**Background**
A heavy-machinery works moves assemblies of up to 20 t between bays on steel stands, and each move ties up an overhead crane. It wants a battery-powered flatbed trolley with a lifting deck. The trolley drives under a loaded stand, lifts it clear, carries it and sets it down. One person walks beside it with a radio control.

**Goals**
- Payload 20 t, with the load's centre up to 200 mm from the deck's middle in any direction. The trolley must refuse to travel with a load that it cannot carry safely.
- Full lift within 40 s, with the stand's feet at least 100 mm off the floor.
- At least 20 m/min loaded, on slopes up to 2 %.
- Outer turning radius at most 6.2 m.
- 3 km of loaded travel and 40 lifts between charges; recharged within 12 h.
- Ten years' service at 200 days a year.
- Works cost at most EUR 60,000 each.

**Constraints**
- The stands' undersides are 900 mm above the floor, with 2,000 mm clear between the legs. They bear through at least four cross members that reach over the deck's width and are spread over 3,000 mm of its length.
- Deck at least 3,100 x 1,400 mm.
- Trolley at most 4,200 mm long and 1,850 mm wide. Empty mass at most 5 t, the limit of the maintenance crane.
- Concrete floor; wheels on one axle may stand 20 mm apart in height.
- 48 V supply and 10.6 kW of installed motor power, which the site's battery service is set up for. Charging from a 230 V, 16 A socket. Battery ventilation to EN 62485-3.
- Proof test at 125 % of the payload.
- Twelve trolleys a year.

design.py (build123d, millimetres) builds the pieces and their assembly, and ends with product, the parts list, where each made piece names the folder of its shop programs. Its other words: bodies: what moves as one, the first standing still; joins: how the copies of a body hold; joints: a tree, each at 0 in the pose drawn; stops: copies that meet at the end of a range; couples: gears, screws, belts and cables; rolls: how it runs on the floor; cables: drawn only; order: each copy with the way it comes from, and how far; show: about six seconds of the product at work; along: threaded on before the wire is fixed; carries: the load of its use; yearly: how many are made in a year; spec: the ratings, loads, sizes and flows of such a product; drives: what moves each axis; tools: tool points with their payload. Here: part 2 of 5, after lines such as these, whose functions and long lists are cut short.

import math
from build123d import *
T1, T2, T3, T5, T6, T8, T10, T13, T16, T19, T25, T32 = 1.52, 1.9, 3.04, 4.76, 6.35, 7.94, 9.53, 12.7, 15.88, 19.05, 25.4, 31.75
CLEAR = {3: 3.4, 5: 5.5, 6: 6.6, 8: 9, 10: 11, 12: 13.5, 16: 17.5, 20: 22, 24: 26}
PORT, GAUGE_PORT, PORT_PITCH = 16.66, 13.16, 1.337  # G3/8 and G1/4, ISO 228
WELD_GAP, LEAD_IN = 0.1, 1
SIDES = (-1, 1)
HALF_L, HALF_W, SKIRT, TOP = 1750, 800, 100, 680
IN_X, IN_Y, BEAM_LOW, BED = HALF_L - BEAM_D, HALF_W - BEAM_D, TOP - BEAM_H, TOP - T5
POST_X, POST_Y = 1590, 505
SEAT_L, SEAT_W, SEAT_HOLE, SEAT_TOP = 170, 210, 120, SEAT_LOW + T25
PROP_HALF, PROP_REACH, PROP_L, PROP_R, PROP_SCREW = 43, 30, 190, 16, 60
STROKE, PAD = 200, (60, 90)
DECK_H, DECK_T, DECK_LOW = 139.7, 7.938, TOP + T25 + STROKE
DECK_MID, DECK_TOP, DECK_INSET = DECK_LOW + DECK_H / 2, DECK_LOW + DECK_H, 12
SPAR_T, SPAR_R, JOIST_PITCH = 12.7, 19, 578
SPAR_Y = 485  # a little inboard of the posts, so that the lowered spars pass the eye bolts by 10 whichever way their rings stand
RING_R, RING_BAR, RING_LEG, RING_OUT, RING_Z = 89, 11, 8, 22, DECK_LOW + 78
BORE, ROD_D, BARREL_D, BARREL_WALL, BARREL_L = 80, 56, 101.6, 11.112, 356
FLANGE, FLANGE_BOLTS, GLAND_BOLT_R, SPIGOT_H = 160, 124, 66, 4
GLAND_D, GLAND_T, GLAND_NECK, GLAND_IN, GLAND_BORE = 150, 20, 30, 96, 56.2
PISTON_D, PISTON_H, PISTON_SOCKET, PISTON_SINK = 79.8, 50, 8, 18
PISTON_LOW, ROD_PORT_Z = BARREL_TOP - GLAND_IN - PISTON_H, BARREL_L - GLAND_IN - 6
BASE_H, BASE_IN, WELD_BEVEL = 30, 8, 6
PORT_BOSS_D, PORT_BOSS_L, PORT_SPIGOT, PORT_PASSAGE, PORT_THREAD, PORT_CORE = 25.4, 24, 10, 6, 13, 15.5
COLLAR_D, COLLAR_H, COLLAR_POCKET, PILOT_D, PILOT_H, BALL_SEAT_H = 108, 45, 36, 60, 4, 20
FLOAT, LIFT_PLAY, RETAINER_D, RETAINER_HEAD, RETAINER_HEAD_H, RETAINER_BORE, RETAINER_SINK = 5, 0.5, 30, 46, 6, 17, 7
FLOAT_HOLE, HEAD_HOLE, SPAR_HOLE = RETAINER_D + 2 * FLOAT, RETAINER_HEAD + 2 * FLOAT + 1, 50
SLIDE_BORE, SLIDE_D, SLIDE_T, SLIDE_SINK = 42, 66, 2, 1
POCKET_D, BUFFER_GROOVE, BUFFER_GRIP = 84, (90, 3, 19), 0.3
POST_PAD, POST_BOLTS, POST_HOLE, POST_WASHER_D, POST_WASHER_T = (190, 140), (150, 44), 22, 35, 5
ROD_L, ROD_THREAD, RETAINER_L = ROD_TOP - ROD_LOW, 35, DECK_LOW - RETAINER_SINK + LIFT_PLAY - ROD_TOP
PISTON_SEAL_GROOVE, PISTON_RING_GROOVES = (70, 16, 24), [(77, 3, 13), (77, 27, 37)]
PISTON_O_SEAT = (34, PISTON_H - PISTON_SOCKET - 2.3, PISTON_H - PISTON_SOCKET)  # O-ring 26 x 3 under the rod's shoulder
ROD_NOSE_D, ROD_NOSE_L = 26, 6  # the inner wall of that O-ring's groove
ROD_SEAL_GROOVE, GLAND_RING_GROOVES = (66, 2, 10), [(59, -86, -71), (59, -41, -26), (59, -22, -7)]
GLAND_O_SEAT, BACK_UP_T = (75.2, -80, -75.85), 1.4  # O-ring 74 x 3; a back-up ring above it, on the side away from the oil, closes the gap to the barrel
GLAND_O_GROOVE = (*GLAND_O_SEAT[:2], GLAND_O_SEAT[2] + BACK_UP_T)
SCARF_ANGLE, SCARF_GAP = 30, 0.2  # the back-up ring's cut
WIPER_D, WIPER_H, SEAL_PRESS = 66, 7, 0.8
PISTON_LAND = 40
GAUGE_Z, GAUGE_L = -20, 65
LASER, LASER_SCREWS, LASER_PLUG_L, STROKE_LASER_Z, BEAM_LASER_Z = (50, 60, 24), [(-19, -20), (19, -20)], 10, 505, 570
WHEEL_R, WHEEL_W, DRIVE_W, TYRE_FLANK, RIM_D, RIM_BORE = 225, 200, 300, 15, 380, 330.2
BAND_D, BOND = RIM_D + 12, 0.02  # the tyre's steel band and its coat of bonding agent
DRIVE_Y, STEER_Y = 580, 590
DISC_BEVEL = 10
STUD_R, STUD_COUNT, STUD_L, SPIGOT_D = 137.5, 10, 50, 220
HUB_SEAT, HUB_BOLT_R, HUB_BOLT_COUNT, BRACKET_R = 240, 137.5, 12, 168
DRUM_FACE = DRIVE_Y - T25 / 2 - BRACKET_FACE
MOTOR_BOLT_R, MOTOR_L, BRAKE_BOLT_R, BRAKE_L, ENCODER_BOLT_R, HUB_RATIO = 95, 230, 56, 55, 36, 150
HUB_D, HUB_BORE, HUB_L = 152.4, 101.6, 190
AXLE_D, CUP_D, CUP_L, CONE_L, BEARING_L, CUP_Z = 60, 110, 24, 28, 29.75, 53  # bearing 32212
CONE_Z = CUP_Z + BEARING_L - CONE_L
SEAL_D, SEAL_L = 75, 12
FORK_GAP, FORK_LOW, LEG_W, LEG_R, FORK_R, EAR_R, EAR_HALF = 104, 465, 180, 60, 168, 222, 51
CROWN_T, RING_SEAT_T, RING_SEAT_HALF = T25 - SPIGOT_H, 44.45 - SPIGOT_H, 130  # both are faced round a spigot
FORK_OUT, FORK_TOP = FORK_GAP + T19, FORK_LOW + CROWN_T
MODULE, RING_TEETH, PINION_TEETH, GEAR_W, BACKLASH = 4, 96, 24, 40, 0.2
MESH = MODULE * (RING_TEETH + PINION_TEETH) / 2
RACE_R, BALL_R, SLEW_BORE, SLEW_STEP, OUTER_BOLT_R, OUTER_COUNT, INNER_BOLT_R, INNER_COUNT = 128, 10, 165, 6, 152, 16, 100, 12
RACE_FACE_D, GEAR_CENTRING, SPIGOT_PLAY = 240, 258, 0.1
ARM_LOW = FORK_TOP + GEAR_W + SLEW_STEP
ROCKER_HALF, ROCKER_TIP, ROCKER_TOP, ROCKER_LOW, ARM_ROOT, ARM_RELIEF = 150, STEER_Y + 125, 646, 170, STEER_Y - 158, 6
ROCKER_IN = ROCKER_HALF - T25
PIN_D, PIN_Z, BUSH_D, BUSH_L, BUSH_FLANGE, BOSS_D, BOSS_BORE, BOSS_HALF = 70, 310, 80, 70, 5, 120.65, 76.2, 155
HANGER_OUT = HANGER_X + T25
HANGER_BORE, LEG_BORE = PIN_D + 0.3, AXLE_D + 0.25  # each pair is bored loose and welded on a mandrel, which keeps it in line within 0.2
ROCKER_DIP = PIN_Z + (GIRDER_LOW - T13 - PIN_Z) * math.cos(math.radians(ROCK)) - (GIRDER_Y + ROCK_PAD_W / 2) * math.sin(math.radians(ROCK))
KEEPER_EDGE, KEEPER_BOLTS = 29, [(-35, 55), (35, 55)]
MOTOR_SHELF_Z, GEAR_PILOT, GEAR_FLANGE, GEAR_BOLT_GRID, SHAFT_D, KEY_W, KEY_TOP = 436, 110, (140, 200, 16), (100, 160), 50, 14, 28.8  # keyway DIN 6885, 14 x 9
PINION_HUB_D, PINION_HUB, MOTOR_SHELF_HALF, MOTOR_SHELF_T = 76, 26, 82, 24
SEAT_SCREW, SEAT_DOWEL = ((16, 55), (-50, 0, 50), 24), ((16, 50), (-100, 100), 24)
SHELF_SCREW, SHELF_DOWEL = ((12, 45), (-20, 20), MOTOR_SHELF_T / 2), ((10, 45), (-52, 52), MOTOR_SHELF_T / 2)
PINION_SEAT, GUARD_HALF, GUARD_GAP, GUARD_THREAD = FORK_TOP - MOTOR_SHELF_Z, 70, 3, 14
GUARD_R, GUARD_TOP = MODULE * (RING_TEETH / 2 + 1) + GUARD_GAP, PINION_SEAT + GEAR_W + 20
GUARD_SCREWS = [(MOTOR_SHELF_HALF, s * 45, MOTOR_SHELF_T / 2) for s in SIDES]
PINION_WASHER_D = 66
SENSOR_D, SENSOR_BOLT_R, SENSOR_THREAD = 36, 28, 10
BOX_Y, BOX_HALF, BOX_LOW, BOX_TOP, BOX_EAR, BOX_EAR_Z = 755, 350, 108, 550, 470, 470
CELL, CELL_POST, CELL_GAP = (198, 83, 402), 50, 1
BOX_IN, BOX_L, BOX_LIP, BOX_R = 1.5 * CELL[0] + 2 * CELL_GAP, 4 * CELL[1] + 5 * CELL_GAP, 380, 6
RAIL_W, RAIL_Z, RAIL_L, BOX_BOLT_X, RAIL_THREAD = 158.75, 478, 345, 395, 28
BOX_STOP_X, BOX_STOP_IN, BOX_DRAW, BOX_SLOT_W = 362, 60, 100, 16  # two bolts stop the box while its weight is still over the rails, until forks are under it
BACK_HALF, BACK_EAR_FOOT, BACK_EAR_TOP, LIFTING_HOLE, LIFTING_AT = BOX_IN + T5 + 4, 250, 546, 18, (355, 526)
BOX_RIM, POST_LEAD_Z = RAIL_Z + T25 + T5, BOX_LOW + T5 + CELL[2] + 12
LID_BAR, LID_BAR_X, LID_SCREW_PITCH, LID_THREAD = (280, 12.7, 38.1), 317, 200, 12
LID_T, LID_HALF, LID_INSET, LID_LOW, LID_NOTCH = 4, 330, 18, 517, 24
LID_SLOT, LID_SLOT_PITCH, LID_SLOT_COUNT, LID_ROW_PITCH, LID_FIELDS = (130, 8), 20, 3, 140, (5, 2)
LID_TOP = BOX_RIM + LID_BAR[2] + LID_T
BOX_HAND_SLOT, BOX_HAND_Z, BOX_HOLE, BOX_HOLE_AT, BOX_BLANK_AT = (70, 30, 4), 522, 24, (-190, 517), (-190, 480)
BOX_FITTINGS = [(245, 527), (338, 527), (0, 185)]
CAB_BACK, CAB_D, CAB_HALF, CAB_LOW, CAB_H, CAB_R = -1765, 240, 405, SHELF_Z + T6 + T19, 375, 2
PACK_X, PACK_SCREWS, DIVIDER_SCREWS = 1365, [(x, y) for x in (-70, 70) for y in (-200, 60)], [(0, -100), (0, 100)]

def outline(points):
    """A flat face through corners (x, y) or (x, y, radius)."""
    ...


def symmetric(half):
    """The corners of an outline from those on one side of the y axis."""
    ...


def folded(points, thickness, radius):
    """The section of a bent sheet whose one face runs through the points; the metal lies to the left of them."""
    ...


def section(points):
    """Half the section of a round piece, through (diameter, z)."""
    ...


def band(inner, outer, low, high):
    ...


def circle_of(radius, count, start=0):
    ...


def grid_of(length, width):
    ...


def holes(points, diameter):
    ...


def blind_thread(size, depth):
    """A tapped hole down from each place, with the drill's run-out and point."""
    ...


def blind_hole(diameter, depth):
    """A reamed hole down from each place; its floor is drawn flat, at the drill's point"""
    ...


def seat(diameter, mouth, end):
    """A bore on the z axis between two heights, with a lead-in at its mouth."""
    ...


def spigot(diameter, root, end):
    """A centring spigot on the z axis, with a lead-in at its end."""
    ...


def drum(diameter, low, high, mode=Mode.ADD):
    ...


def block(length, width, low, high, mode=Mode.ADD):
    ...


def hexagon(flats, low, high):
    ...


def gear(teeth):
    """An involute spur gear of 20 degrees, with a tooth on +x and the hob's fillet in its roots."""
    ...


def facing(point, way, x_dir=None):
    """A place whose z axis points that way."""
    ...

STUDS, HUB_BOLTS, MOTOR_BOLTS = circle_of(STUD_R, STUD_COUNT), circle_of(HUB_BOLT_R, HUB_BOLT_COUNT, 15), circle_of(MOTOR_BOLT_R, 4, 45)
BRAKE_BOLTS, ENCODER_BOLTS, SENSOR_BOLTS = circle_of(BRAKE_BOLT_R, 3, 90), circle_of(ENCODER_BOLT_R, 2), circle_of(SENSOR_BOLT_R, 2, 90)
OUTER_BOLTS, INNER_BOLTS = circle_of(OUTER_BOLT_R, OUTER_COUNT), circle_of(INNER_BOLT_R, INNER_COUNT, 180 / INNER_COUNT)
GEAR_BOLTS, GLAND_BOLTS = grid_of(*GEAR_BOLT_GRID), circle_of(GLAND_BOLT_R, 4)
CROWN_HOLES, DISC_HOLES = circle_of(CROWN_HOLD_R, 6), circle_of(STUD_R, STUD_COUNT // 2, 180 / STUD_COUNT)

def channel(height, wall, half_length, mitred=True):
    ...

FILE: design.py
def make_deck_spar():
    """Its +y side is the outer one."""
    with BuildPart() as piece:
        with BuildSketch(Plane.YZ):
            RectangleRounded(DECK_H, DECK_H, SPAR_R)
            RectangleRounded(DECK_H - 2 * SPAR_T, DECK_H - 2 * SPAR_T, SPAR_R - SPAR_T, mode=Mode.SUBTRACT)
        extrude(amount=IN_X, both=True)
        with Locations(*[(s * POST_X, POST_Y - SPAR_Y, -DECK_H / 2) for s in SIDES]):
            Hole(SPAR_HOLE / 2, SPAR_T + 1)  # takes the head of the rod screw
            with Locations(*grid_of(*POST_BOLTS)):
                Hole(6, SPAR_T + 1)
    return piece.part


def make_deck_joist():
    return channel(DECK_H, DECK_T, SPAR_Y - DECK_H / 2, mitred=False)


def make_deck_outrigger():
    with BuildPart() as piece:
        block(IN_Y - SPAR_Y - DECK_H / 2, DECK_H, 0, T13)
    return piece.part


def deck_plate(start, end):
    """The deck is three plates, butt-welded over joists, since the laser's table is 3000 x 1500"""
    with BuildPart() as piece:
        block(end - start, 2 * (HALF_W - DECK_INSET), 0, T10)
    return piece.part


def make_deck_end_plate():
    return deck_plate(JOIST_PITCH, HALF_L - DECK_INSET)


def make_deck_middle_plate():
    return deck_plate(-JOIST_PITCH, JOIST_PITCH)


def make_deck_pad():
    with BuildPart() as piece:
        block(*PAD, 0, T25)
    return piece.part


def make_deck_prop():
    """Its z axis is the rod's; the web is screwed flat to the hood."""
    line = [(PROP_REACH, -PROP_HALF), (-PROP_HALF, -PROP_HALF), (-PROP_HALF, PROP_HALF), (PROP_REACH, PROP_HALF)]
    with BuildPart() as piece:
        extrude(folded(line, T8, PROP_R), PROP_L / 2, both=True)
        with Locations(*[facing((-PROP_HALF, 0, s * PROP_SCREW), (1, 0, 0)) for s in SIDES]):
            Hole(CLEAR[6] / 2, 2 * T8)
    return piece.part


def make_lashing_saddle():
    """z points out of the web; the ring turns about x, RING_OUT above it."""
    with BuildPart() as piece:
        with BuildSketch(Plane.YZ):
            add(outline(symmetric([(30, 0), (20, RING_OUT + 18, 12)])))
        extrude(amount=48, both=True)
        drum(38, 0, RING_OUT + 20)
        hexagon(30, RING_OUT + 20, RING_OUT + 30)
        with Locations(facing((0, 0, RING_OUT), (1, 0, 0))):
            Hole(RING_BAR + 0.1)
    return piece.part


def make_lashing_ring():
    """A D-ring whose straight bar is the x axis."""
    with BuildPart() as piece:
        with Locations((0, RING_LEG)):
            Torus(RING_R, RING_BAR)
        split(bisect_by=Plane.XZ.offset(-RING_LEG), keep=Keep.BOTTOM)
        with Locations(*[facing((s * RING_R, 0, 0), (0, 1, 0)) for s in SIDES]):
            drum(2 * RING_BAR, -RING_BAR - 1, RING_LEG)
        with Locations(facing((0, 0, 0), (1, 0, 0))):
            drum(2 * RING_BAR - 0.1, -RING_R, RING_R)
    return piece.part


def make_eye_bolt():
    """M24, with the eye and collar of DIN 580 on a taller neck."""
    with BuildPart() as piece:
        revolve(section([(0, -40), (24, -40), (24, 0), (50, 0), (50, 26), (30, 38), (0, 38)]), Axis.Z)
        with Locations(facing((0, 0, 78), (0, 1, 0))):
            Torus(35, 10)
    return piece.part


# Round pieces: OUT and IN are their outer and inner lines as (diameter, z), from the low end up
def turned(outer, inner, grooves=(), inner_grooves=()):
    """The section between two lines, less grooves."""
    face = section(outer + inner[::-1])
    for floor, low, high in grooves:
        face = face.cut(band(floor, 2 * floor, low, high))
    for floor, low, high in inner_grooves:
        face = face.cut(band(0, floor, low, high))
    return face


def ring(inner, outer, low, high):
    with BuildPart() as piece:
        revolve(band(inner, outer, low, high), Axis.Z)
    return piece.part


def outside(d, low, high, edge=1):
    return [(d - 2 * edge, low), (d, low + edge), (d, high - edge), (d - 2 * edge, high)]


def inside(d, low, high, edge=1):
    return outside(d, low, high, -edge)[:1] + [(d, low + edge), (d, high - edge), (d + 2 * edge, high)]


BARREL_OUT = outside(BARREL_D, 0, BARREL_L, WELD_BEVEL)[:2] + outside(BARREL_D, 0, BARREL_L)[2:]
BARREL_IN = [(BORE, 0), (BORE, BARREL_L - 4), (BORE + 3, BARREL_L)]


def make_barrel():
    with BuildPart() as piece:
        revolve(turned(BARREL_OUT, BARREL_IN), Axis.Z)
        with Locations(facing((BARREL_D / 2, 0, ROD_PORT_Z), (1, 0, 0))):
            Hole(PORT_SPIGOT / 2, 2 * BARREL_WALL)
    return piece.part


PORT_BOSS_OUT = [(PORT_SPIGOT - 1.2, -8), (PORT_SPIGOT - 0.2, -7.5), (PORT_SPIGOT - 0.2, 0), (PORT_BOSS_D, 0), (PORT_BOSS_D, PORT_BOSS_L - 0.5), (PORT_BOSS_D - 1, PORT_BOSS_L)]
PORT_FLOOR = PORT_BOSS_L - PORT_THREAD - 4


def make_port_boss():
    """Welded into the barrel's wall; it gives the rod side's fitting a full thread and a flat seat."""
    bore = [(PORT_PASSAGE, -8), (PORT_PASSAGE, PORT_FLOOR - 0.3 * (PORT_CORE - PORT_PASSAGE)), (PORT_CORE, PORT_FLOOR), (PORT_CORE, PORT_BOSS_L - PORT_THREAD),
            (PORT, PORT_BOSS_L - PORT_THREAD), (PORT, PORT_BOSS_L)]
    with BuildPart() as piece:
        revolve(turned(PORT_BOSS_OUT, bore), Axis.Z)
    return piece.part


BASE_OUT = outside(BARREL_D, -BASE_H, 0)[:2] + outside(BARREL_D, -BASE_H, 0, WELD_BEVEL)[2:] + [(BORE - 0.2, 0), (BORE - 0.2, BASE_IN - 1), (BORE - 2.2, BASE_IN)]
BASE_BORE = [(PORT, -BASE_H), (PORT, BASE_IN)]


def make_cylinder_base():
    with BuildPart() as piece:
        revolve(turned(BASE_OUT, BASE_BORE), Axis.Z)
    return piece.part


FLANGE_SPIGOT = SEAT_HOLE - 2 * SPIGOT_PLAY


FLANGE_BORE = BARREL_D + 2 * WELD_GAP
FLANGE_IN = inside(FLANGE_BORE, -SPIGOT_H, T25)[:2] + inside(FLANGE_BORE, -SPIGOT_H, T25, WELD_BEVEL)[2:]


def make_cylinder_flange():
    """Its upper weld lies in a bevel, under the gland's face; spigot and seating face are turned once it is on the barrel, square with the bore."""
    with BuildPart() as piece:
        with BuildSketch():
            RectangleRounded(FLANGE, FLANGE, 12)
            holes(grid_of(FLANGE_BOLTS, FLANGE_BOLTS), CLEAR[16])
            holes(GLAND_BOLTS, 10)
        extrude(amount=T25)
        spigot(FLANGE_SPIGOT, 0, -SPIGOT_H)
        revolve(section([(0, -SPIGOT_H), *FLANGE_IN, (0, T25)]), Axis.Z, mode=Mode.SUBTRACT)
    return piece.part


GLAND_OUT = [(BORE - 2.06, -GLAND_IN), (BORE - 0.06, -GLAND_IN + 3), (BORE - 0.06, 0)] + outside(GLAND_D, 0, GLAND_T) + [(84, GLAND_T), (84, GLAND_NECK - 2), (80, GLAND_NECK)]
GLAND_BORE_LINE = [(GLAND_BORE + 2, -GLAND_IN), (GLAND_BORE, -GLAND_IN + 1), (GLAND_BORE, GLAND_NECK - WIPER_H), (WIPER_D, GLAND_NECK - WIPER_H), (WIPER_D, GLAND_NECK - 0.5), (WIPER_D + 1, GLAND_NECK)]


def make_gland():
    with BuildPart() as piece:
        revolve(turned(GLAND_OUT, GLAND_BORE_LINE, [GLAND_O_GROOVE], [ROD_SEAL_GROOVE, *GLAND_RING_GROOVES]), Axis.Z)
        with Locations(*GLAND_BOLTS):
            Hole(CLEAR[10] / 2)
    return piece.part


PISTON_OUT = [(PISTON_D - 2, 0), (PISTON_D, 1), (PISTON_D, PISTON_LAND), (72, PISTON_LAND), (72, PISTON_H - 1), (70, PISTON_H)]
PISTON_NOSE_D, PISTON_NOSE_Z = ROD_NOSE_D + 0.15, PISTON_H - PISTON_SOCKET - ROD_NOSE_L - 1
PISTON_IN = [(26, 0), (26, PISTON_SINK), (CLEAR[16], PISTON_SINK), (CLEAR[16], PISTON_NOSE_Z), (PISTON_NOSE_D, PISTON_NOSE_Z), (PISTON_NOSE_D, PISTON_O_SEAT[1]), PISTON_O_SEAT[:2], PISTON_O_SEAT[::2],
             (ROD_D + 0.03, PISTON_H - PISTON_SOCKET), (ROD_D + 0.03, PISTON_H - 0.5), (ROD_D + 1.03, PISTON_H)]


def make_piston():
    with BuildPart() as piece:
        revolve(turned(PISTON_OUT, PISTON_IN, [PISTON_SEAL_GROOVE, *PISTON_RING_GROOVES]), Axis.Z)
    return piece.part


ROD_OUT = [(ROD_D - 2, 0), (ROD_D - 0.08, 1), (ROD_D - 0.08, ROD_L - 4), (ROD_D - 3, ROD_L)]  # 56 f7 once it is chromed
ROD_NOSE = outside(ROD_NOSE_D, -ROD_NOSE_L, 0)[:2] + [(ROD_NOSE_D, 0)]


def make_rod():
    with BuildPart() as piece:
        revolve(turned(ROD_NOSE + ROD_OUT, [(0, -ROD_NOSE_L), (0, ROD_L)]), Axis.Z)
        with Locations(facing((0, 0, -ROD_NOSE_L), (0, 0, -1)), (0, 0, ROD_L)):
            blind_thread(16, ROD_THREAD)
    return piece.part


COLLAR_OUT = outside(COLLAR_D, 0, COLLAR_H, 2) + [(PILOT_D - 0.1, COLLAR_H), (PILOT_D - 0.1, COLLAR_H + PILOT_H - 1.5), (PILOT_D - 2.1, COLLAR_H + PILOT_H - 0.5)]
COLLAR_IN = inside(POCKET_D, 0, COLLAR_POCKET)[:2] + [(POCKET_D, COLLAR_POCKET), (SLIDE_D + 0.2, COLLAR_POCKET), (SLIDE_D + 0.2, COLLAR_POCKET + SLIDE_SINK),
                                                      (FLOAT_HOLE, COLLAR_POCKET + SLIDE_SINK), (FLOAT_HOLE, COLLAR_H + PILOT_H - 0.5)]


def make_rod_collar():
    with BuildPart() as piece:
        revolve(turned(COLLAR_OUT, COLLAR_IN, inner_grooves=[BUFFER_GROOVE]), Axis.Z)
    return piece.part


def make_slide_washer():
    """Its graphite plugs are not drawn"""
    return ring(SLIDE_BORE, SLIDE_D, 0, SLIDE_T)


BUFFER_OUT, BUFFER_IN = outside(*BUFFER_GROOVE), inside(ROD_D - 2 * BUFFER_GRIP, *BUFFER_GROOVE[1:])


def make_rod_buffer():
    """90 Shore A. It snaps into the collar's groove, and is drawn into the rod by as much as it grips."""
    with BuildPart() as piece:
        revolve(turned(BUFFER_OUT, BUFFER_IN), Axis.Z)
    return piece.part


RETAINER_OUT = outside(RETAINER_D, 0, RETAINER_L)[:2] + [(RETAINER_D, RETAINER_L)] + outside(RETAINER_HEAD, RETAINER_L, RETAINER_L + RETAINER_HEAD_H, 0.5)


def make_rod_retainer():
    """The rod screw clamps it to the rod; its head keeps the deck on without clamping it."""
    with BuildPart() as piece:
        revolve(turned(RETAINER_OUT, [(RETAINER_BORE, 0), (RETAINER_BORE, RETAINER_L + RETAINER_HEAD_H)]), Axis.Z)
    return piece.part


def make_post_pad():
    with BuildPart() as piece:
        with BuildSketch():
            RectangleRounded(*POST_PAD, 8)
            holes([(0, 0)], FLOAT_HOLE)
            holes(grid_of(*POST_BOLTS), POST_HOLE)
        extrude(amount=T19)
        seat(PILOT_D, 0, PILOT_H)
        drum(HEAD_HOLE, T19 - RETAINER_SINK, T19, Mode.SUBTRACT)
    return piece.part


def make_post_washer():
    return ring(13, POST_WASHER_D, 0, POST_WASHER_T)


def make_ball_seat():
    """Spherical washer and its conical seat, DIN 6319 C and D 31, which tilt on each other; drawn as one"""
    with BuildPart() as piece:
        revolve(section([(31, 0), (ROD_D, 0), (ROD_D, 5), (50, 8), (ROD_D, 8), (ROD_D, BALL_SEAT_H), (35, BALL_SEAT_H), (35, 11), (31, 11)]), Axis.Z)
    return piece.part


def make_piston_seal():
    """Its crown is drawn into the barrel, by as much as it is squeezed."""
    (floor, low, high), crown = PISTON_SEAL_GROOVE, BORE + 2 * SEAL_PRESS
    with BuildPart() as piece:
        revolve(section([(floor, low), (floor + 3, low), (crown, low + 3), (crown, high - 3), (floor + 3, high), (floor, high)]), Axis.Z)
    return piece.part


def split_ring(inner, outer, groove):
    with BuildPart() as piece:
        revolve(band(inner, outer, 0.1, groove[2] - groove[1] - 0.1), Axis.Z, 356)
    return piece.part


def make_piston_wear_ring():
    return split_ring(PISTON_RING_GROOVES[0][0], BORE - 0.04, PISTON_RING_GROOVES[0])


def make_rod_seal():
    """A U-cup that opens toward the oil; its lip is drawn into the rod."""
    (floor, low, high), lip = ROD_SEAL_GROOVE, ROD_D - 2 * SEAL_PRESS
    with BuildPart() as piece:
        revolve(section([(lip, low + 1), (ROD_D + 1, low + 1), (ROD_D + 4, low + 4), (floor - 2, low), (floor, low), (floor, high), (ROD_D + 2, high), (lip, low + 4)]), Axis.Z)
    return piece.part


def make_rod_wear_ring():
    return split_ring(ROD_D + 0.02, GLAND_RING_GROOVES[0][0], GLAND_RING_GROOVES[0])


def make_wiper():
    with BuildPart() as piece:
        revolve(section([(ROD_D + 2, 0), (WIPER_D, 0), (WIPER_D, WIPER_H), (ROD_D + 2, WIPER_H + 3), (ROD_D - 2 * SEAL_PRESS, WIPER_H + 3), (ROD_D - 2 * SEAL_PRESS, WIPER_H + 1)]), Axis.Z)
    return piece.part


def make_gland_back_up_ring():
    """It opens at its scarf cut to pass over the gland's spigot; the oil's pressure closes the cut."""
    with BuildPart() as piece:
        revolve(band(GLAND_O_GROOVE[0], BORE, 0, BACK_UP_T), Axis.Z)
        with Locations(Pos(BORE / 2, 0, BACK_UP_T / 2) * Rot(SCARF_ANGLE, 0, 0)):
            Box(10, 10, SCARF_GAP, mode=Mode.SUBTRACT)
    return piece.part


def make_o_ring(bore, cord):
    with BuildPart() as piece:
        Torus((bore + cord) / 2, cord / 2)
    return piece.part


VALVE_NIPPLE, VALVE_PILOT, VALVE_GAUGE, TEE_RUN, TEE_BRANCH = (45, 0, -14), (38, 24, -38), (-25, 0, GAUGE_Z), (0, 0, 36), (24, 0, 22)


def make_holding_valve():
    """Screws up into the cylinder's base; the nipples for its hose and its pilot line point along x, and the gauge port opposite them is open to the cylinder."""
    with BuildPart() as piece:
        block(50, 64, -50, 0)
        drum(PORT, 0, 12)
        for tip, diameter in ((VALVE_NIPPLE, 22), (VALVE_PILOT, 12)):
            with Locations(facing(tip, (1, 0, 0))):
                drum(diameter, -25, 0)
        drum(8, -28, 12, Mode.SUBTRACT)
        with Locations(facing(VALVE_GAUGE, (-1, 0, 0))):
            drum(GAUGE_PORT, -15, 0, Mode.SUBTRACT)
            drum(5, VALVE_GAUGE[0], 0, Mode.SUBTRACT)
    return piece.part


def make_port_fitting():
    """A tee whose branch, along x, takes the rod side's pressure to the holding valve's pilot."""
    with BuildPart() as piece:
        drum(PORT, -12, TEE_RUN[2])
        hexagon(22, 0, 10)
        with Locations(facing(TEE_BRANCH, (1, 0, 0))):
            drum(12, -TEE_BRANCH[0], 0)
            drum(4, -TEE_BRANCH[0], 0, Mode.SUBTRACT)
        Hole(4)
    return piece.part


def make_pressure_sensor():
    """Its M12 plug is at the far end."""
    with BuildPart() as piece:
        drum(GAUGE_PORT, -12, 0)
        hexagon(22, 0, 10)
        drum(20, 10, GAUGE_L - 12)
        drum(12, GAUGE_L - 12, GAUGE_L)
        drum(3.5, -12, 0, Mode.SUBTRACT)
    return piece.part


LASER_PLUG = (0, -LASER[1] / 2 - LASER_PLUG_L, LASER[2] / 2)


def make_laser_sensor():
    """It lies on z = 0 and measures along y; its M12 plug is at the other end."""
    width, height, depth = LASER
    with BuildPart() as piece:
        with BuildSketch():
            RectangleRounded(width, height, 3)
            holes(LASER_SCREWS, CLEAR[5])
        extrude(amount=depth)
        with Locations(facing((0, height / 2, depth / 2), (0, 1, 0), (1, 0, 0))):  # window
            block(width - 12, depth - 8, -1, 0, Mode.SUBTRACT)
        with Locations(facing(LASER_PLUG, (0, 1, 0))):
            drum(12, 0, LASER_PLUG_L)
    return piece.part


PACK_PORTS = {"pressure": (55, 22, 210), "return": (55, -22, 210), "plus": (0, 240, 200), "minus": (40, 240, 200), "valves": (0, 0, 230)}


def make_power_pack():
    """Tank, valve block with filter, and motor, in line along y, on their foot. With the rear plate off, the hand pump and the valve's two knobs raise or lower the deck without power."""
    with BuildPart() as piece:
        with Locations((0, -70)):
            block(180, 310, 0, 20)
        with Locations((0, -200)):
            block(220, 320, 20, 235)
        with Locations((0, -320)):  # filler, reached through the left wheel bay
            drum(45, 235, 248)
        block(170, 80, 20, 190)
        with Locations((0, 0), (-55, 0)):
            drum(38, 190, 230)
        with Locations(facing((0, 40, 110), (0, 1, 0))):
            drum(150, 0, 250)
            drum(120, 250, 280)
        with Locations(*[PACK_PORTS[n][:2] for n in ("plus", "minus")]):
            drum(14, 170, 200)
        with Locations(*[PACK_PORTS[n][:2] for n in ("pressure", "return")]):
            drum(20, 190, 210)
        with Locations(facing((85, 0, 155), (1, 0, 0))):  # hand pump, with the socket for its lever
            drum(44, 0, 45)
            drum(24, 45, 85)
            drum(16, 50, 85, Mode.SUBTRACT)
        with Locations(*[facing((85, s * 20, 95), (1, 0, 0)) for s in SIDES]):  # the knobs
            drum(12, 0, 12)
            drum(26, 12, 24)
        with Locations(*PACK_SCREWS):
            Hole(5, 18)
    return piece.part


DIVIDER_YS, DIVIDER_H, DIVIDER_PORTS = (-75, -25, 25, 75), 120, {"pressure": (0, 130, 60), "return": (0, -130, 60)}


def make_flow_divider():
    """Four gear sections in a row; on top their outlets at +x and the returns at -x, and in its ends the two ports for the pack."""
    with BuildPart() as piece:
        block(100, 240, 0, 20)
        with Locations(*[(0, y) for y in DIVIDER_YS]):
            block(96, 46, 20, DIVIDER_H - 15)
            with Locations((-25, 0), (25, 0)):
                drum(20, DIVIDER_H - 15, DIVIDER_H)
        block(80, 220, 20, DIVIDER_H - 25)
        with Locations(*[facing(at, (0, at[1], 0)) for at in DIVIDER_PORTS.values()]):
            drum(20, -20, 0)
        with Locations(*DIVIDER_SCREWS):
            Hole(5, 18)
    return piece.part


# Wheels turn about z, which points out of the cart
def both_ends(half):
    return [(d, -z) for d, z in reversed(half)] + half


RIM_OUT, RIM_IN = outside(RIM_D, -WHEEL_W / 2, WHEEL_W / 2, 2), inside(RIM_BORE, -WHEEL_W / 2, WHEEL_W / 2, 2)
DRIVE_RIM_OUT, DRIVE_RIM_IN = outside(RIM_D, -DRIVE_W / 2, DRIVE_W / 2, 2), inside(RIM_BORE, -DRIVE_W / 2, DRIVE_W / 2, 2)


def make_wheel_rim():
    with BuildPart() as piece:
        revolve(turned(RIM_OUT, RIM_IN), Axis.Z)
    return piece.part


def make_drive_rim():
    with BuildPart() as piece:
        revolve(turned(DRIVE_RIM_OUT, DRIVE_RIM_IN), Axis.Z)
    return piece.part


def make_tyre_band(width):
    """The steel band that the tread is cast on. It is pressed onto the rim, whose knurl stands about 0.2 higher than drawn"""
    return ring(RIM_D - 0.09, BAND_D, -width / 2, width / 2)


def make_tyre(width):
    with BuildPart() as piece:
        revolve(section(both_ends([(2 * WHEEL_R, width / 2 - TYRE_FLANK), (RIM_D + 24, width / 2), (BAND_D + 2 * BOND, width / 2)])), Axis.Z)
        fillet(piece.edges().filter_by(GeomType.CIRCLE).group_by(SortBy.RADIUS)[-1], 6)
    return piece.part


DISC_OUT, DISC_IN = outside(RIM_BORE - 2 * WELD_GAP, 0, T25, DISC_BEVEL), inside(SPIGOT_D, 0, T25)  # H8 on the hub's spigot


def make_drive_disc():
    """A fixture holds it at half the rim's width while both bevels are filled, the second after back-gouging; the weld metal is not drawn"""
    with BuildPart() as piece:
        revolve(turned(DISC_OUT, DISC_IN), Axis.Z)
        with Locations(*STUDS):
            Hole(CLEAR[20] / 2)
        with Locations(*DISC_HOLES):  # for holding the welded wheel on the mill
            Hole(CLEAR[8] / 2)
    return piece.part


FREE_DISC_IN = inside(HUB_D + 2 * WELD_GAP, 0, T25, DISC_BEVEL)


def make_free_disc():
    """It is welded to the middle of the hub, and then into the rim, in a fixture and as the drive disc is; the weld metal is not drawn"""
    with BuildPart() as piece:
        revolve(turned(DISC_OUT, FREE_DISC_IN), Axis.Z)
    return piece.part


HUB_OUT = outside(HUB_D, -HUB_L / 2, HUB_L / 2)
HUB_HALF = [(HUB_BORE, CUP_Z), (CUP_D - 0.05, CUP_Z), (CUP_D - 0.05, HUB_L / 2 - 1), (CUP_D + 2, HUB_L / 2)]  # 110 P7 seats
HUB_IN = both_ends(HUB_HALF)


def make_wheel_hub():
    with BuildPart() as piece:
        revolve(turned(HUB_OUT, HUB_IN), Axis.Z)
    return piece.part


def make_bearing_cup():
    with BuildPart() as piece:
        revolve(section([(90, CUP_Z), (CUP_D, CUP_Z), (CUP_D, CUP_Z + CUP_L), (102, CUP_Z + CUP_L)]), Axis.Z)
    return piece.part


def make_bearing_cone():
    with BuildPart() as piece:
        revolve(section([(AXLE_D, CONE_Z), (90.8, CONE_Z), (101.9, CUP_Z + CUP_L), (84, CONE_Z + CONE_L), (AXLE_D, CONE_Z + CONE_L)]), Axis.Z)
    return piece.part


def make_hub_seal():
    low, high = HUB_L / 2 - SEAL_L, HUB_L / 2
    with BuildPart() as piece:
        revolve(section([(SEAL_D - 2 * SEAL_PRESS, low + 3), (SEAL_D + 6, low + 3), (SEAL_D + 6, high - 3), (CUP_D - 6, high - 3), (CUP_D - 6, low), (CUP_D, low), (CUP_D, high), (SEAL_D + 3, high)]), Axis.Z)
    return piece.part


SEAL_SLEEVE_OUT, SEAL_SLEEVE_IN = outside(SEAL_D, CONE_Z + CONE_L, FORK_GAP), inside(AXLE_D + 0.2, CONE_Z + CONE_L, FORK_GAP, 0.5)
SPACER_OUT, SPACER_IN = outside(73.025, -CONE_Z, CONE_Z, 0.5), [(60.325, -CONE_Z), (60.325, CONE_Z)]


def make_seal_sleeve():
    with BuildPart() as piece:
        revolve(turned(SEAL_SLEEVE_OUT, SEAL_SLEEVE_IN), Axis.Z)
    return piece.part


def make_bearing_spacer():
    """It is faced to the measured pair of tapered roller bearings, and so sets their preload."""
    with BuildPart() as piece:
        revolve(turned(SPACER_OUT, SPACER_IN), Axis.Z)
    return piece.part


AXLE_END, AXLE_THREAD = 1 - FORK_OUT, 30
AXLE_OUT = [(AXLE_D - 2.02, AXLE_END), (AXLE_D - 0.02, AXLE_END + 3), (AXLE_D - 0.02, FORK_OUT)] + outside(76.2, FORK_OUT, FORK_OUT + 10)  # 60 g6


def make_axle():
    with BuildPart() as piece:
        revolve(turned(AXLE_OUT, [(0, AXLE_END), (0, FORK_OUT + 10)]), Axis.Z)
        with Locations(facing((0, 0, AXLE_END), (0, 0, -1))):
            blind_thread(16, AXLE_THREAD)
    return piece.part


def make_axle_washer():
    """It bridges the leg's bore, clear of the axle's end, and clamps legs, sleeves and bearings; the axle bolt is tightened to 130 N m."""
    return ring(CLEAR[16], 76, 0, T16)


def make_fork_leg():
    """Its origin is on the axle. The pair is welded 0.5 wider than the wheel's sleeves and the axle bolt draws it in, as drawn here"""
    with BuildPart() as piece:
        with BuildSketch():
            add(outline(symmetric([(LEG_R + 5, -LEG_R, 45), (LEG_W / 2, FORK_LOW - WHEEL_R - 60), (LEG_W / 2, FORK_LOW - WHEEL_R)])))
        extrude(amount=T19)
        seat(LEG_BORE, T19, 0)
    return piece.part


def make_fork_crown():
    """Its spigot centres the slewing gear. The plain holes hold the welded fork on the mill, and then drain the bearing's bore."""
    with BuildPart() as piece:
        drum(2 * FORK_R, 0, CROWN_T)
        spigot(GEAR_CENTRING - SPIGOT_PLAY, CROWN_T, T25)
        with Locations(*OUTER_BOLTS, (0, 0)):
            Hole(6)
        with Locations(*CROWN_HOLES):
            Hole(CLEAR[8] / 2)
    return piece.part


def make_fork_ear():
    """Its origin is on the crown's axis; it meets the rocking beam 3 degrees past the working lock."""
    with BuildPart() as piece:
        with BuildSketch():
            with Locations((0, EAR_R / 2)):
                RectangleRounded(2 * EAR_HALF, EAR_R, 5)
            Circle(FORK_R, mode=Mode.SUBTRACT)
        extrude(amount=T19)
    return piece.part


def make_ring_guard():
    """Half a hoop on the fork's ears, which keeps hands off the slewing gear's teeth when the cover is away."""
    with BuildPart() as piece:
        revolve(band(2 * GUARD_R, 2 * (GUARD_R + T2), 0, GEAR_W + 2), Axis.Z, 180)
    return piece.part


def make_slewing_gear():
    """The toothed outer ring of the slewing bearing."""
    with BuildPart() as piece:
        extrude(gear(RING_TEETH), GEAR_W)
        Hole(RACE_R + 0.05)
        drum(GEAR_CENTRING, 0, SPIGOT_H + 1, Mode.SUBTRACT)
        with Locations((0, 0, (GEAR_W + SLEW_STEP) / 2)):
            Torus(RACE_R, BALL_R + 0.05, mode=Mode.SUBTRACT)
        with Locations(*[(x, y, GEAR_W) for x, y in OUTER_BOLTS]):
            CounterBoreHole(CLEAR[12] / 2, 10, 13)
    return piece.part


def make_slewing_race():
    """The inner ring; its row of balls is drawn as one bead"""
    with BuildPart() as piece:
        revolve(section([(SLEW_BORE, -GEAR_W), (2 * RACE_R, -GEAR_W), (2 * RACE_R, -3), (RACE_FACE_D, -3), (RACE_FACE_D, 0), (SLEW_BORE, 0)]), Axis.Z)
        with Locations((0, 0, -(GEAR_W + SLEW_STEP) / 2)):
            Torus(RACE_R, BALL_R)
        with Locations(*INNER_BOLTS):
            Hole(6, 28)
    return piece.part


def in_rocker(fixing, axis_y, face_z):
    """Where one kind of fixing passes through a rocker plate."""
    _, places, height = fixing
    return [(s * axis_y + x, face_z + height - PIN_Z) for s in SIDES for x in places]


SEAT_SCREWS, SEAT_DOWELS = (in_rocker(fixing, STEER_Y, ARM_LOW) for fixing in (SEAT_SCREW, SEAT_DOWEL))
SHELF_SCREWS, SHELF_DOWELS = (in_rocker(fixing, STEER_Y - MESH, MOTOR_SHELF_Z) for fixing in (SHELF_SCREW, SHELF_DOWEL))

def make_rocker_plate():
    """Its origin is on the pin; the middle dips under the girders, and each arm's root is relieved where the slewing gear passes."""
    half = [(150, ROCKER_LOW, 100), (STEER_Y - 230, 300, 100), (ARM_ROOT, FORK_LOW - 15), (ARM_ROOT, ARM_LOW + ARM_RELIEF, 15), (ARM_ROOT + 22, ARM_LOW + ARM_RELIEF, 30),
            (ARM_ROOT + 42, ARM_LOW), (ROCKER_TIP, ARM_LOW), (ROCKER_TIP, ROCKER_TOP - 35, 20), (STEER_Y - 40, ROCKER_TOP), (285, ROCKER_TOP, 30), (225, ROCKER_DIP, 30)]
    with BuildPart() as piece:
        with BuildSketch():
            add(outline(symmetric([(p[0], p[1] - PIN_Z, *p[2:]) for p in half])))
            holes([(0, 0)], BOSS_D + 2 * WELD_GAP)
            holes(SEAT_SCREWS, CLEAR[SEAT_SCREW[0][0]])
            holes(SHELF_SCREWS, CLEAR[SHELF_SCREW[0][0]])
            holes(SEAT_DOWELS, SEAT_DOWEL[0][0])  # H7
            holes(SHELF_DOWELS, SHELF_DOWEL[0][0])
        extrude(amount=T25)
    return piece.part


def in_edge(fixing, side):
    """The holes for one kind of fixing in one edge of a ring seat or motor shelf: diameter, depth and mouths."""
    (diameter, length), places, height = fixing
    return diameter, math.ceil(length - T25) + 3, [(x, side * ROCKER_IN, height) for x in places]


def edge_holes(screw, dowel):
    for side in SIDES:
        for fixing, hole in ((screw, blind_thread), (dowel, blind_hole)):
            diameter, depth, mouths = in_edge(fixing, side)
            with Locations(*[facing(at, (0, side, 0)) for at in mouths]):
                hole(diameter, depth)


SENSOR_HOLE = SENSOR_D + 4


def make_ring_seat():
    """z = 0 is its face for the slewing race, which its spigot centres."""
    with BuildPart() as piece:
        block(2 * RING_SEAT_HALF, 2 * ROCKER_IN, 0, RING_SEAT_T)
        spigot(SLEW_BORE - SPIGOT_PLAY, 0, -SPIGOT_H)
        Hole(SENSOR_HOLE / 2)
        with Locations(*INNER_BOLTS):
            Hole(CLEAR[12] / 2)
        with Locations(*[(x, y, RING_SEAT_T) for x, y in SENSOR_BOLTS]):
            blind_thread(5, SENSOR_THREAD)
        edge_holes(SEAT_SCREW, SEAT_DOWEL)
    return piece.part


def make_motor_shelf():
    """z = 0 is its face for the gearmotor."""
    with BuildPart() as piece:
        with BuildSketch():
            Rectangle(2 * MOTOR_SHELF_HALF, 2 * ROCKER_IN)
            holes(GEAR_BOLTS, 12)
        extrude(amount=MOTOR_SHELF_T)
        seat(GEAR_PILOT, 0, MOTOR_SHELF_T)  # H8 on the gearmotor's pilot; the pinion passes through
        with Locations(*[facing(at, (1, 0, 0)) for at in GUARD_SCREWS]):
            blind_thread(6, GUARD_THREAD)
        edge_holes(SHELF_SCREW, SHELF_DOWEL)
    return piece.part


GUARD_LOW_X, GUARD_HIGH_X = (round(math.sqrt(r ** 2 - GUARD_HALF ** 2)) - MESH for r in (FORK_R + 5, GUARD_R))
GUARD_LINE = [(-MOTOR_SHELF_HALF - 12, GUARD_TOP), (MOTOR_SHELF_HALF, GUARD_TOP), (MOTOR_SHELF_HALF, 0)]


def make_pinion_guard():
    """Back and lid of the box that stands round the pinion; it is screwed to the motor shelf's edge."""
    with BuildPart() as piece:
        with BuildSketch(Plane.XZ):
            add(folded(GUARD_LINE, T2, CAB_R))
        extrude(amount=GUARD_HALF + T2, both=True)
        with Locations(*[facing(at, (1, 0, 0)) for at in GUARD_SCREWS]):
            Hole(CLEAR[6] / 2, 2 * T2)
    return piece.part


def make_guard_side():
    """Notched where the slewing gear passes."""
    low, under, over = MOTOR_SHELF_T + 0.5, PINION_SEAT - GUARD_GAP, PINION_SEAT + GEAR_W + GUARD_GAP
    with BuildPart() as piece:
        extrude(outline([(GUARD_LOW_X, low), (MOTOR_SHELF_HALF, low), (MOTOR_SHELF_HALF, GUARD_TOP, CAB_R), (GUARD_LOW_X, GUARD_TOP),
                         (GUARD_LOW_X, over), (GUARD_HIGH_X, over), (GUARD_HIGH_X, under), (GUARD_LOW_X, under)]), T2)
    return piece.part


BOSS_OUT = outside(BOSS_D, -BOSS_HALF, BOSS_HALF)
BOSS_HALF_IN = [(BOSS_BORE, BOSS_HALF - BUSH_L - 2), (BUSH_D, BOSS_HALF - BUSH_L - 2), (BUSH_D, BOSS_HALF - 1), (BUSH_D + 2, BOSS_HALF)]  # 80 H7 seats
BOSS_IN = both_ends(BOSS_HALF_IN)


def make_rocker_boss():
    with BuildPart() as piece:
        revolve(turned(BOSS_OUT, BOSS_IN), Axis.Z)
        with Locations(facing((BOSS_D / 2, 0, 0), (1, 0, 0))):
            Hole(4, BOSS_D / 3)  # grease nipple
    return piece.part


BUSH_OUT = [(BUSH_D - 1, -BUSH_L), (BUSH_D + 0.08, -BUSH_L + 2), (BUSH_D + 0.08, 0)] + outside(108, 0, BUSH_FLANGE, 0.5)
BUSH_IN = inside(PIN_D + 0.12, -BUSH_L, BUSH_FLANGE)  # pressing it in closes the bore by 0.07


def make_rocker_bush():
    """Its flange is the thrust washer."""
    with BuildPart() as piece:
        revolve(turned(BUSH_OUT, BUSH_IN), Axis.Z)
    return piece.part


PIN_OUT = [(PIN_D - 2.04, -HANGER_OUT - 4), (PIN_D - 0.04, -HANGER_OUT - 1), (PIN_D - 0.04, HANGER_OUT + 19), (PIN_D - 2.04, HANGER_OUT + 20)]  # 70 f7
PIN_GROOVE = (2 * KEEPER_EDGE - 1, HANGER_OUT - 0.4, HANGER_OUT + T10 + 0.4)


def make_rocker_pin():
    with BuildPart() as piece:
        revolve(turned(PIN_OUT, [(0, PIN_OUT[0][1]), (0, PIN_OUT[-1][1])], [PIN_GROOVE]), Axis.Z)
    return piece.part


def make_keeper():
    with BuildPart() as piece:
        with BuildSketch():
            add(outline(symmetric([(58, KEEPER_EDGE, 4), (58, 78, 4)])))
            holes(KEEPER_BOLTS, CLEAR[12])
        extrude(amount=T10)
    return piece.part


def make_grease_nipple():
    with BuildPart() as piece:
        revolve(section([(0, -7), (8, -7), (8, 4), (4.5, 7), (6.5, 10), (4, 13), (0, 13)]), Axis.Z)
        hexagon(10, 0, 4)
    return piece.part


PINION_TIP_D = MODULE * (PINION_TEETH + 2)
PINION_OUT = outside(PINION_HUB_D, -PINION_HUB, 0)[:2] + [(PINION_HUB_D, -2), (PINION_HUB_D + 4, 0), (PINION_TIP_D, 0), (PINION_TIP_D, GEAR_W)]
PINION_IN = inside(SHAFT_D, -PINION_HUB, GEAR_W)


def make_pinion():
    """Its hub gives the key the length that 1000 N m needs; the keyway's corners have the standard's R0.3, drawn sharp"""
    with BuildPart() as piece:
        extrude(gear(PINION_TEETH), GEAR_W)
        revolve(section([(0, -PINION_HUB), *PINION_OUT[:4], (0, 0)]), Axis.Z)
        revolve(section([(0, -PINION_HUB), *PINION_IN, (0, GEAR_W)]), Axis.Z, mode=Mode.SUBTRACT)
        with Locations((KEY_TOP / 2, 0)):
            block(KEY_TOP, KEY_W, -PINION_HUB, GEAR_W, Mode.SUBTRACT)
    return piece.part


def make_pinion_washer():
    return ring(CLEAR[16], PINION_WASHER_D, 0, T6)


SHAFT_SHOULDER, SHAFT_END, SHAFT_THREAD = PINION_SEAT - PINION_HUB, PINION_SEAT + GEAR_W - 1, 36
BEVEL_BOX, BEVEL_Z = 128, -224
GEARMOTOR_PLUG = (160, 0, BEVEL_Z + 85)


def make_gearmotor():
    """It hangs from its flange at z = 0: planetary reducer and bevel stage; motor and brake lie along x, between the rocker plates and well above the skirts."""
    length, width, thick = GEAR_FLANGE
    with BuildPart() as piece:
        with BuildSketch():
            RectangleRounded(length, width, 15)
            holes(GEAR_BOLTS, CLEAR[12])
        extrude(amount=-thick)
        spigot(GEAR_PILOT - 0.05, 0, 18)
        drum(132, BEVEL_Z + BEVEL_BOX / 2, -thick)
        with BuildSketch(Plane.XZ):
            with Locations((0, BEVEL_Z)):
                RectangleRounded(BEVEL_BOX, BEVEL_BOX, 20)
        extrude(amount=BEVEL_BOX / 2, both=True)
        with Locations(facing((0, 0, BEVEL_Z), (1, 0, 0))):
            drum(86, BEVEL_BOX / 2, 85)
            drum(120, 85, 205)
            drum(106, 205, 250)
        with Locations(GEARMOTOR_PLUG):
            block(60, 40, -35, 0)
        drum(60.1, -60.5, 18, Mode.SUBTRACT)
    return piece.part


def make_gearmotor_shaft():
    """With its key, which points along x."""
    with BuildPart() as piece:
        drum(60, -60, SHAFT_SHOULDER)
        drum(SHAFT_D - 0.01, SHAFT_SHOULDER, SHAFT_END)
        with Locations((KEY_TOP - 4.8, 0)):
            block(9, KEY_W - 0.02, SHAFT_SHOULDER + 1, SHAFT_END - 1)
        with Locations((0, 0, SHAFT_END)):
            Hole(8, SHAFT_THREAD)
    return piece.part


def make_angle_sensor():
    with BuildPart() as piece:
        drum(SENSOR_D, -RING_SEAT_T - SPIGOT_H, 30)
        drum(2 * SENSOR_BOLT_R + 14, 0, 4)
        with Locations(facing((0, 0, 18), (1, 0, 0))):
            drum(12, 0, 32)
        with Locations(*SENSOR_BOLTS):
            Hole(CLEAR[5] / 2)
    return piece.part


def make_sensor_magnet():
    with BuildPart() as piece:
        drum(12, -16, 0)
        hexagon(19, 0, 22)
        drum(24, 22, ARM_LOW - FORK_TOP - 2 * SPIGOT_H - 2)
    return piece.part


# The hub drive: z = 0 is the bracket's outer face
def make_hub_spindle():
    with BuildPart() as piece:
        revolve(section([(130, -T32), (HUB_SEAT - 2, -T32), (HUB_SEAT - 0.05, -T32 + 1), (HUB_SEAT - 0.05, 0), (310, 0), (310, 26), (210, 26), (210, 41), (170, 41), (170, 220),
                         (58.1, 220), (58.1, -T32 + 6), (130, -T32 + 6)]), Axis.Z)
        with Locations(*HUB_BOLTS):
            Hole(8)
        with Locations(*[(x, y, -T32) for x, y in MOTOR_BOLTS]):
            Hole(6, 26)
    return piece.part


def make_hub_drum():
    """The cap on its nose is turned over for towing: its pip then pushes the sun shaft out of mesh, and the wheel runs free of the brake."""
    with BuildPart() as piece:
        revolve(section([(170.1, 41.1), (262, 41.1), (262, DRUM_FACE - 25), (310, DRUM_FACE - 25), (310, DRUM_FACE), (SPIGOT_D - 0.06, DRUM_FACE), (SPIGOT_D - 0.06, DRUM_FACE + 55),
                         (216, DRUM_FACE + 60), (216, 262), (200, 280), (90, 280), (90, 285), (34, 285), (24, 297), (0, 297), (0, 255.1), (30.1, 255.1), (30.1, 220.5), (170.1, 220.5)]), Axis.Z)
        with Locations(*STUDS):
            drum(20, DRUM_FACE, DRUM_FACE + STUD_L)
        with Locations(*circle_of(33, 2)):
            drum(13, 285, 293)
    return piece.part


def splined(diameter, low, high, mode=Mode.ADD):
    """A shaft end or socket that carries torque; the spline is drawn as a hexagon"""
    corners = circle_of(diameter / 2, 6)
    extrude(Face(Wire.make_polygon([(x, y, low) for x, y in corners])), high - low, dir=(0, 0, 1), mode=mode)


def make_hub_sun_shaft():
    with BuildPart() as piece:
        drum(58, -20, 45)
        drum(30, 45, 255)
        splined(28.05, -20, 22, Mode.SUBTRACT)
    return piece.part


# The traction motor: z = 0 is its flange, and y points up
MOTOR_PLUG = (0, 112, -150)


def make_motor_stator():
    with BuildPart() as piece:
        revolve(section([(35.1, 5), (129.95, 5), (129.95, 0), (220, 0), (220, -14), (160, -14), (160, -MOTOR_L), (35.1, -MOTOR_L), (35.1, -MOTOR_L + 20), (130, -MOTOR_L + 20),
                         (130, -180), (91, -180), (91, -50), (130, -50), (130, -20), (35.1, -20)]), Axis.Z)
        with Locations(*[Rot(0, 0, a + b) * Pos(85, 0) for a in (0, 180, 270) for b in (-24, -12, 0, 12, 24)]):
            block(14, 4, -MOTOR_L + 10, -14)
        with Locations((0, MOTOR_PLUG[1] - 20, MOTOR_PLUG[2])):
            block(56, 40, -40, 40)
        with Locations(*MOTOR_BOLTS):
            Hole(CLEAR[12] / 2)
        with Locations(*[(x, y, -MOTOR_L) for x, y in BRAKE_BOLTS]):
            Hole(3, 16)
    return piece.part


def make_motor_rotor():
    with BuildPart() as piece:
        drum(35, -MOTOR_L, 8)
        drum(90, -180, -50)
        splined(28, 8, T32 + 22)
        splined(24, -MOTOR_L - 24, -MOTOR_L)
        drum(12, -MOTOR_L - BRAKE_L - 20, -MOTOR_L - 24)
    return piece.part


def make_brake_body():
    """Coil, springs and pressure plate, behind the motor's tail at z = 0."""
    with BuildPart() as piece:
        revolve(section([(98, 0), (130, 0), (130, -BRAKE_L), (30, -BRAKE_L), (30, -26), (44, -26), (44, -12.1), (98, -12.1)]), Axis.Z)
        with Locations((0, -70)):  # hand release
            block(10, 14, -BRAKE_L - 25, -20)
        with Locations(*BRAKE_BOLTS):
            Hole(CLEAR[6] / 2)
        with Locations(*[(x, y, -BRAKE_L) for x, y in ENCODER_BOLTS]):
            Hole(2.5, 10)
    return piece.part


def make_brake_disc():
    with BuildPart() as piece:
        drum(96, -12, -0.2)
        drum(43.8, -24, -12)
        splined(24.05, -24, 0, Mode.SUBTRACT)
    return piece.part


def make_motor_encoder():
    with BuildPart() as piece:
        drum(58, -34, 0)
        block(86, 16, -4, 0)
        drum(12.1, -22, 0, Mode.SUBTRACT)
        with Locations(*ENCODER_BOLTS):
            Hole(CLEAR[5] / 2)
    return piece.part


# Battery; the box's pieces have their height over the floor as y, and z points out of the cart
BOX_LINE = symmetric([(-BOX_LIP, RAIL_Z + T25), (-BOX_IN - T5, RAIL_Z + T25), (-BOX_IN - T5, BOX_LOW)])


def make_battery_tray():
    with BuildPart() as piece:
        with BuildSketch():
            add(folded(BOX_LINE, T5, BOX_R))
        extrude(amount=-BOX_L)
        with BuildSketch(Plane.XZ.offset(-RAIL_Z)):  # slots for the stop bolts
            with Locations(*[(s * BOX_STOP_X, 1 - BOX_STOP_IN - BOX_DRAW / 2) for s in SIDES]):
                SlotCenterToCenter(BOX_DRAW, BOX_SLOT_W, rotation=90)
        extrude(amount=-2 * T25, mode=Mode.SUBTRACT)
    return piece.part


def make_battery_front():
    with BuildPart() as piece:
        with BuildSketch():
            add(outline(symmetric([(BOX_HALF, BOX_LOW, 4), (BOX_HALF, BOX_EAR_Z, 8), (BOX_EAR, BOX_EAR_Z, 8), (BOX_EAR, BOX_TOP, 8)])))
            holes([(s * BOX_BOLT_X, RAIL_Z + T25 / 2) for s in SIDES], CLEAR[12])
            holes(BOX_FITTINGS, 12)
            holes([BOX_HOLE_AT], BOX_HOLE)
            holes([BOX_BLANK_AT], 8)
            with Locations((0, BOX_HAND_Z)):
                RectangleRounded(*BOX_HAND_SLOT, mode=Mode.SUBTRACT)
        extrude(amount=T5)
    return piece.part


def make_battery_back():
    """Its ears pass over the rails."""
    under = RAIL_Z + T25 + 1
    ear = [(BACK_HALF, under, 3), (BOX_LIP, under), (BOX_LIP, BACK_EAR_TOP, 15), (BACK_HALF, BACK_EAR_TOP, 15), (BACK_EAR_FOOT, BOX_RIM, 15)]
    with BuildPart() as piece:
        with BuildSketch():
            add(outline(symmetric([(BACK_HALF, BOX_LOW, 4)] + ear)))
            holes([(s * LIFTING_AT[0], LIFTING_AT[1]) for s in SIDES], LIFTING_HOLE)
        extrude(amount=T5)
    return piece.part


LID_BAR_HOLES = [(s * LID_SCREW_PITCH / 2, 0, LID_BAR[2]) for s in SIDES]


def make_lid_bar():
    with BuildPart() as piece:
        block(*LID_BAR[:2], 0, LID_BAR[2])
        with Locations(*LID_BAR_HOLES):
            blind_thread(5, LID_THREAD)
    return piece.part


LID_LINE = [(LID_LOW, LID_INSET - BOX_L), (LID_TOP, LID_INSET - BOX_L), (LID_TOP, -LID_INSET), (LID_LOW, -LID_INSET)]
LID_FACE = Plane(origin=(0, LID_TOP, -BOX_L / 2), x_dir=(1, 0, 0), z_dir=(0, 1, 0))
LID_SCREWS = grid_of(2 * LID_BAR_X, LID_SCREW_PITCH)


def make_battery_lid():
    """Its skirts close the posts off from the hand slot and from behind; the slots lie between the rows of posts, and the two leads leave by notches."""
    with BuildPart() as piece:
        with BuildSketch(Plane.YZ):
            add(folded(LID_LINE, LID_T, LID_T))
        extrude(amount=LID_HALF, both=True)
        with BuildSketch(LID_FACE):
            with GridLocations((CELL[0] + CELL_GAP) / 2, LID_ROW_PITCH, *LID_FIELDS):
                with GridLocations(LID_SLOT_PITCH, 1, LID_SLOT_COUNT, 1):
                    SlotOverall(*LID_SLOT, rotation=90)
            with Locations(*LID_SCREWS):
                Circle(CLEAR[5] / 2)
        extrude(amount=-LID_T, mode=Mode.SUBTRACT)
        with BuildSketch(Plane.XY.offset(LID_INSET - BOX_L)):
            with Locations(*[(x, POST_LEAD_Z - LID_NOTCH / 2) for x in (CELL_POST, CELL[0] + CELL_GAP - CELL_POST)]):
                SlotCenterToCenter(LID_NOTCH, LID_NOTCH, rotation=90)
        extrude(amount=LID_T, mode=Mode.SUBTRACT)
    return piece.part


def make_cell():
    with BuildPart() as piece:
        block(*CELL[:2], 0, CELL[2])
        chamfer(piece.edges().group_by(Axis.Z)[0], BOX_R)
        with Locations((-CELL_POST, 0), (CELL_POST, 0)):
            drum(24, CELL[2], CELL[2] + 28)
        drum(34, CELL[2], CELL[2] + 14)
    return piece.part


def make_battery_fitting():
    with BuildPart() as piece:
        drum(12, -T5, 0)
        hexagon(27, 0, 6)
        drum(18, 6, 16)
        drum(8, 8, 16, Mode.SUBTRACT)
    return piece.part


def make_blanking_plug():
    with BuildPart() as piece:
        revolve(section([(0, -T5), (8, -T5), (8, 0), (13, 0), (13, 2), (9, 4), (0, 4)]), Axis.Z)
        splined(4.6, 1, 4, Mode.SUBTRACT)
    return piece.part
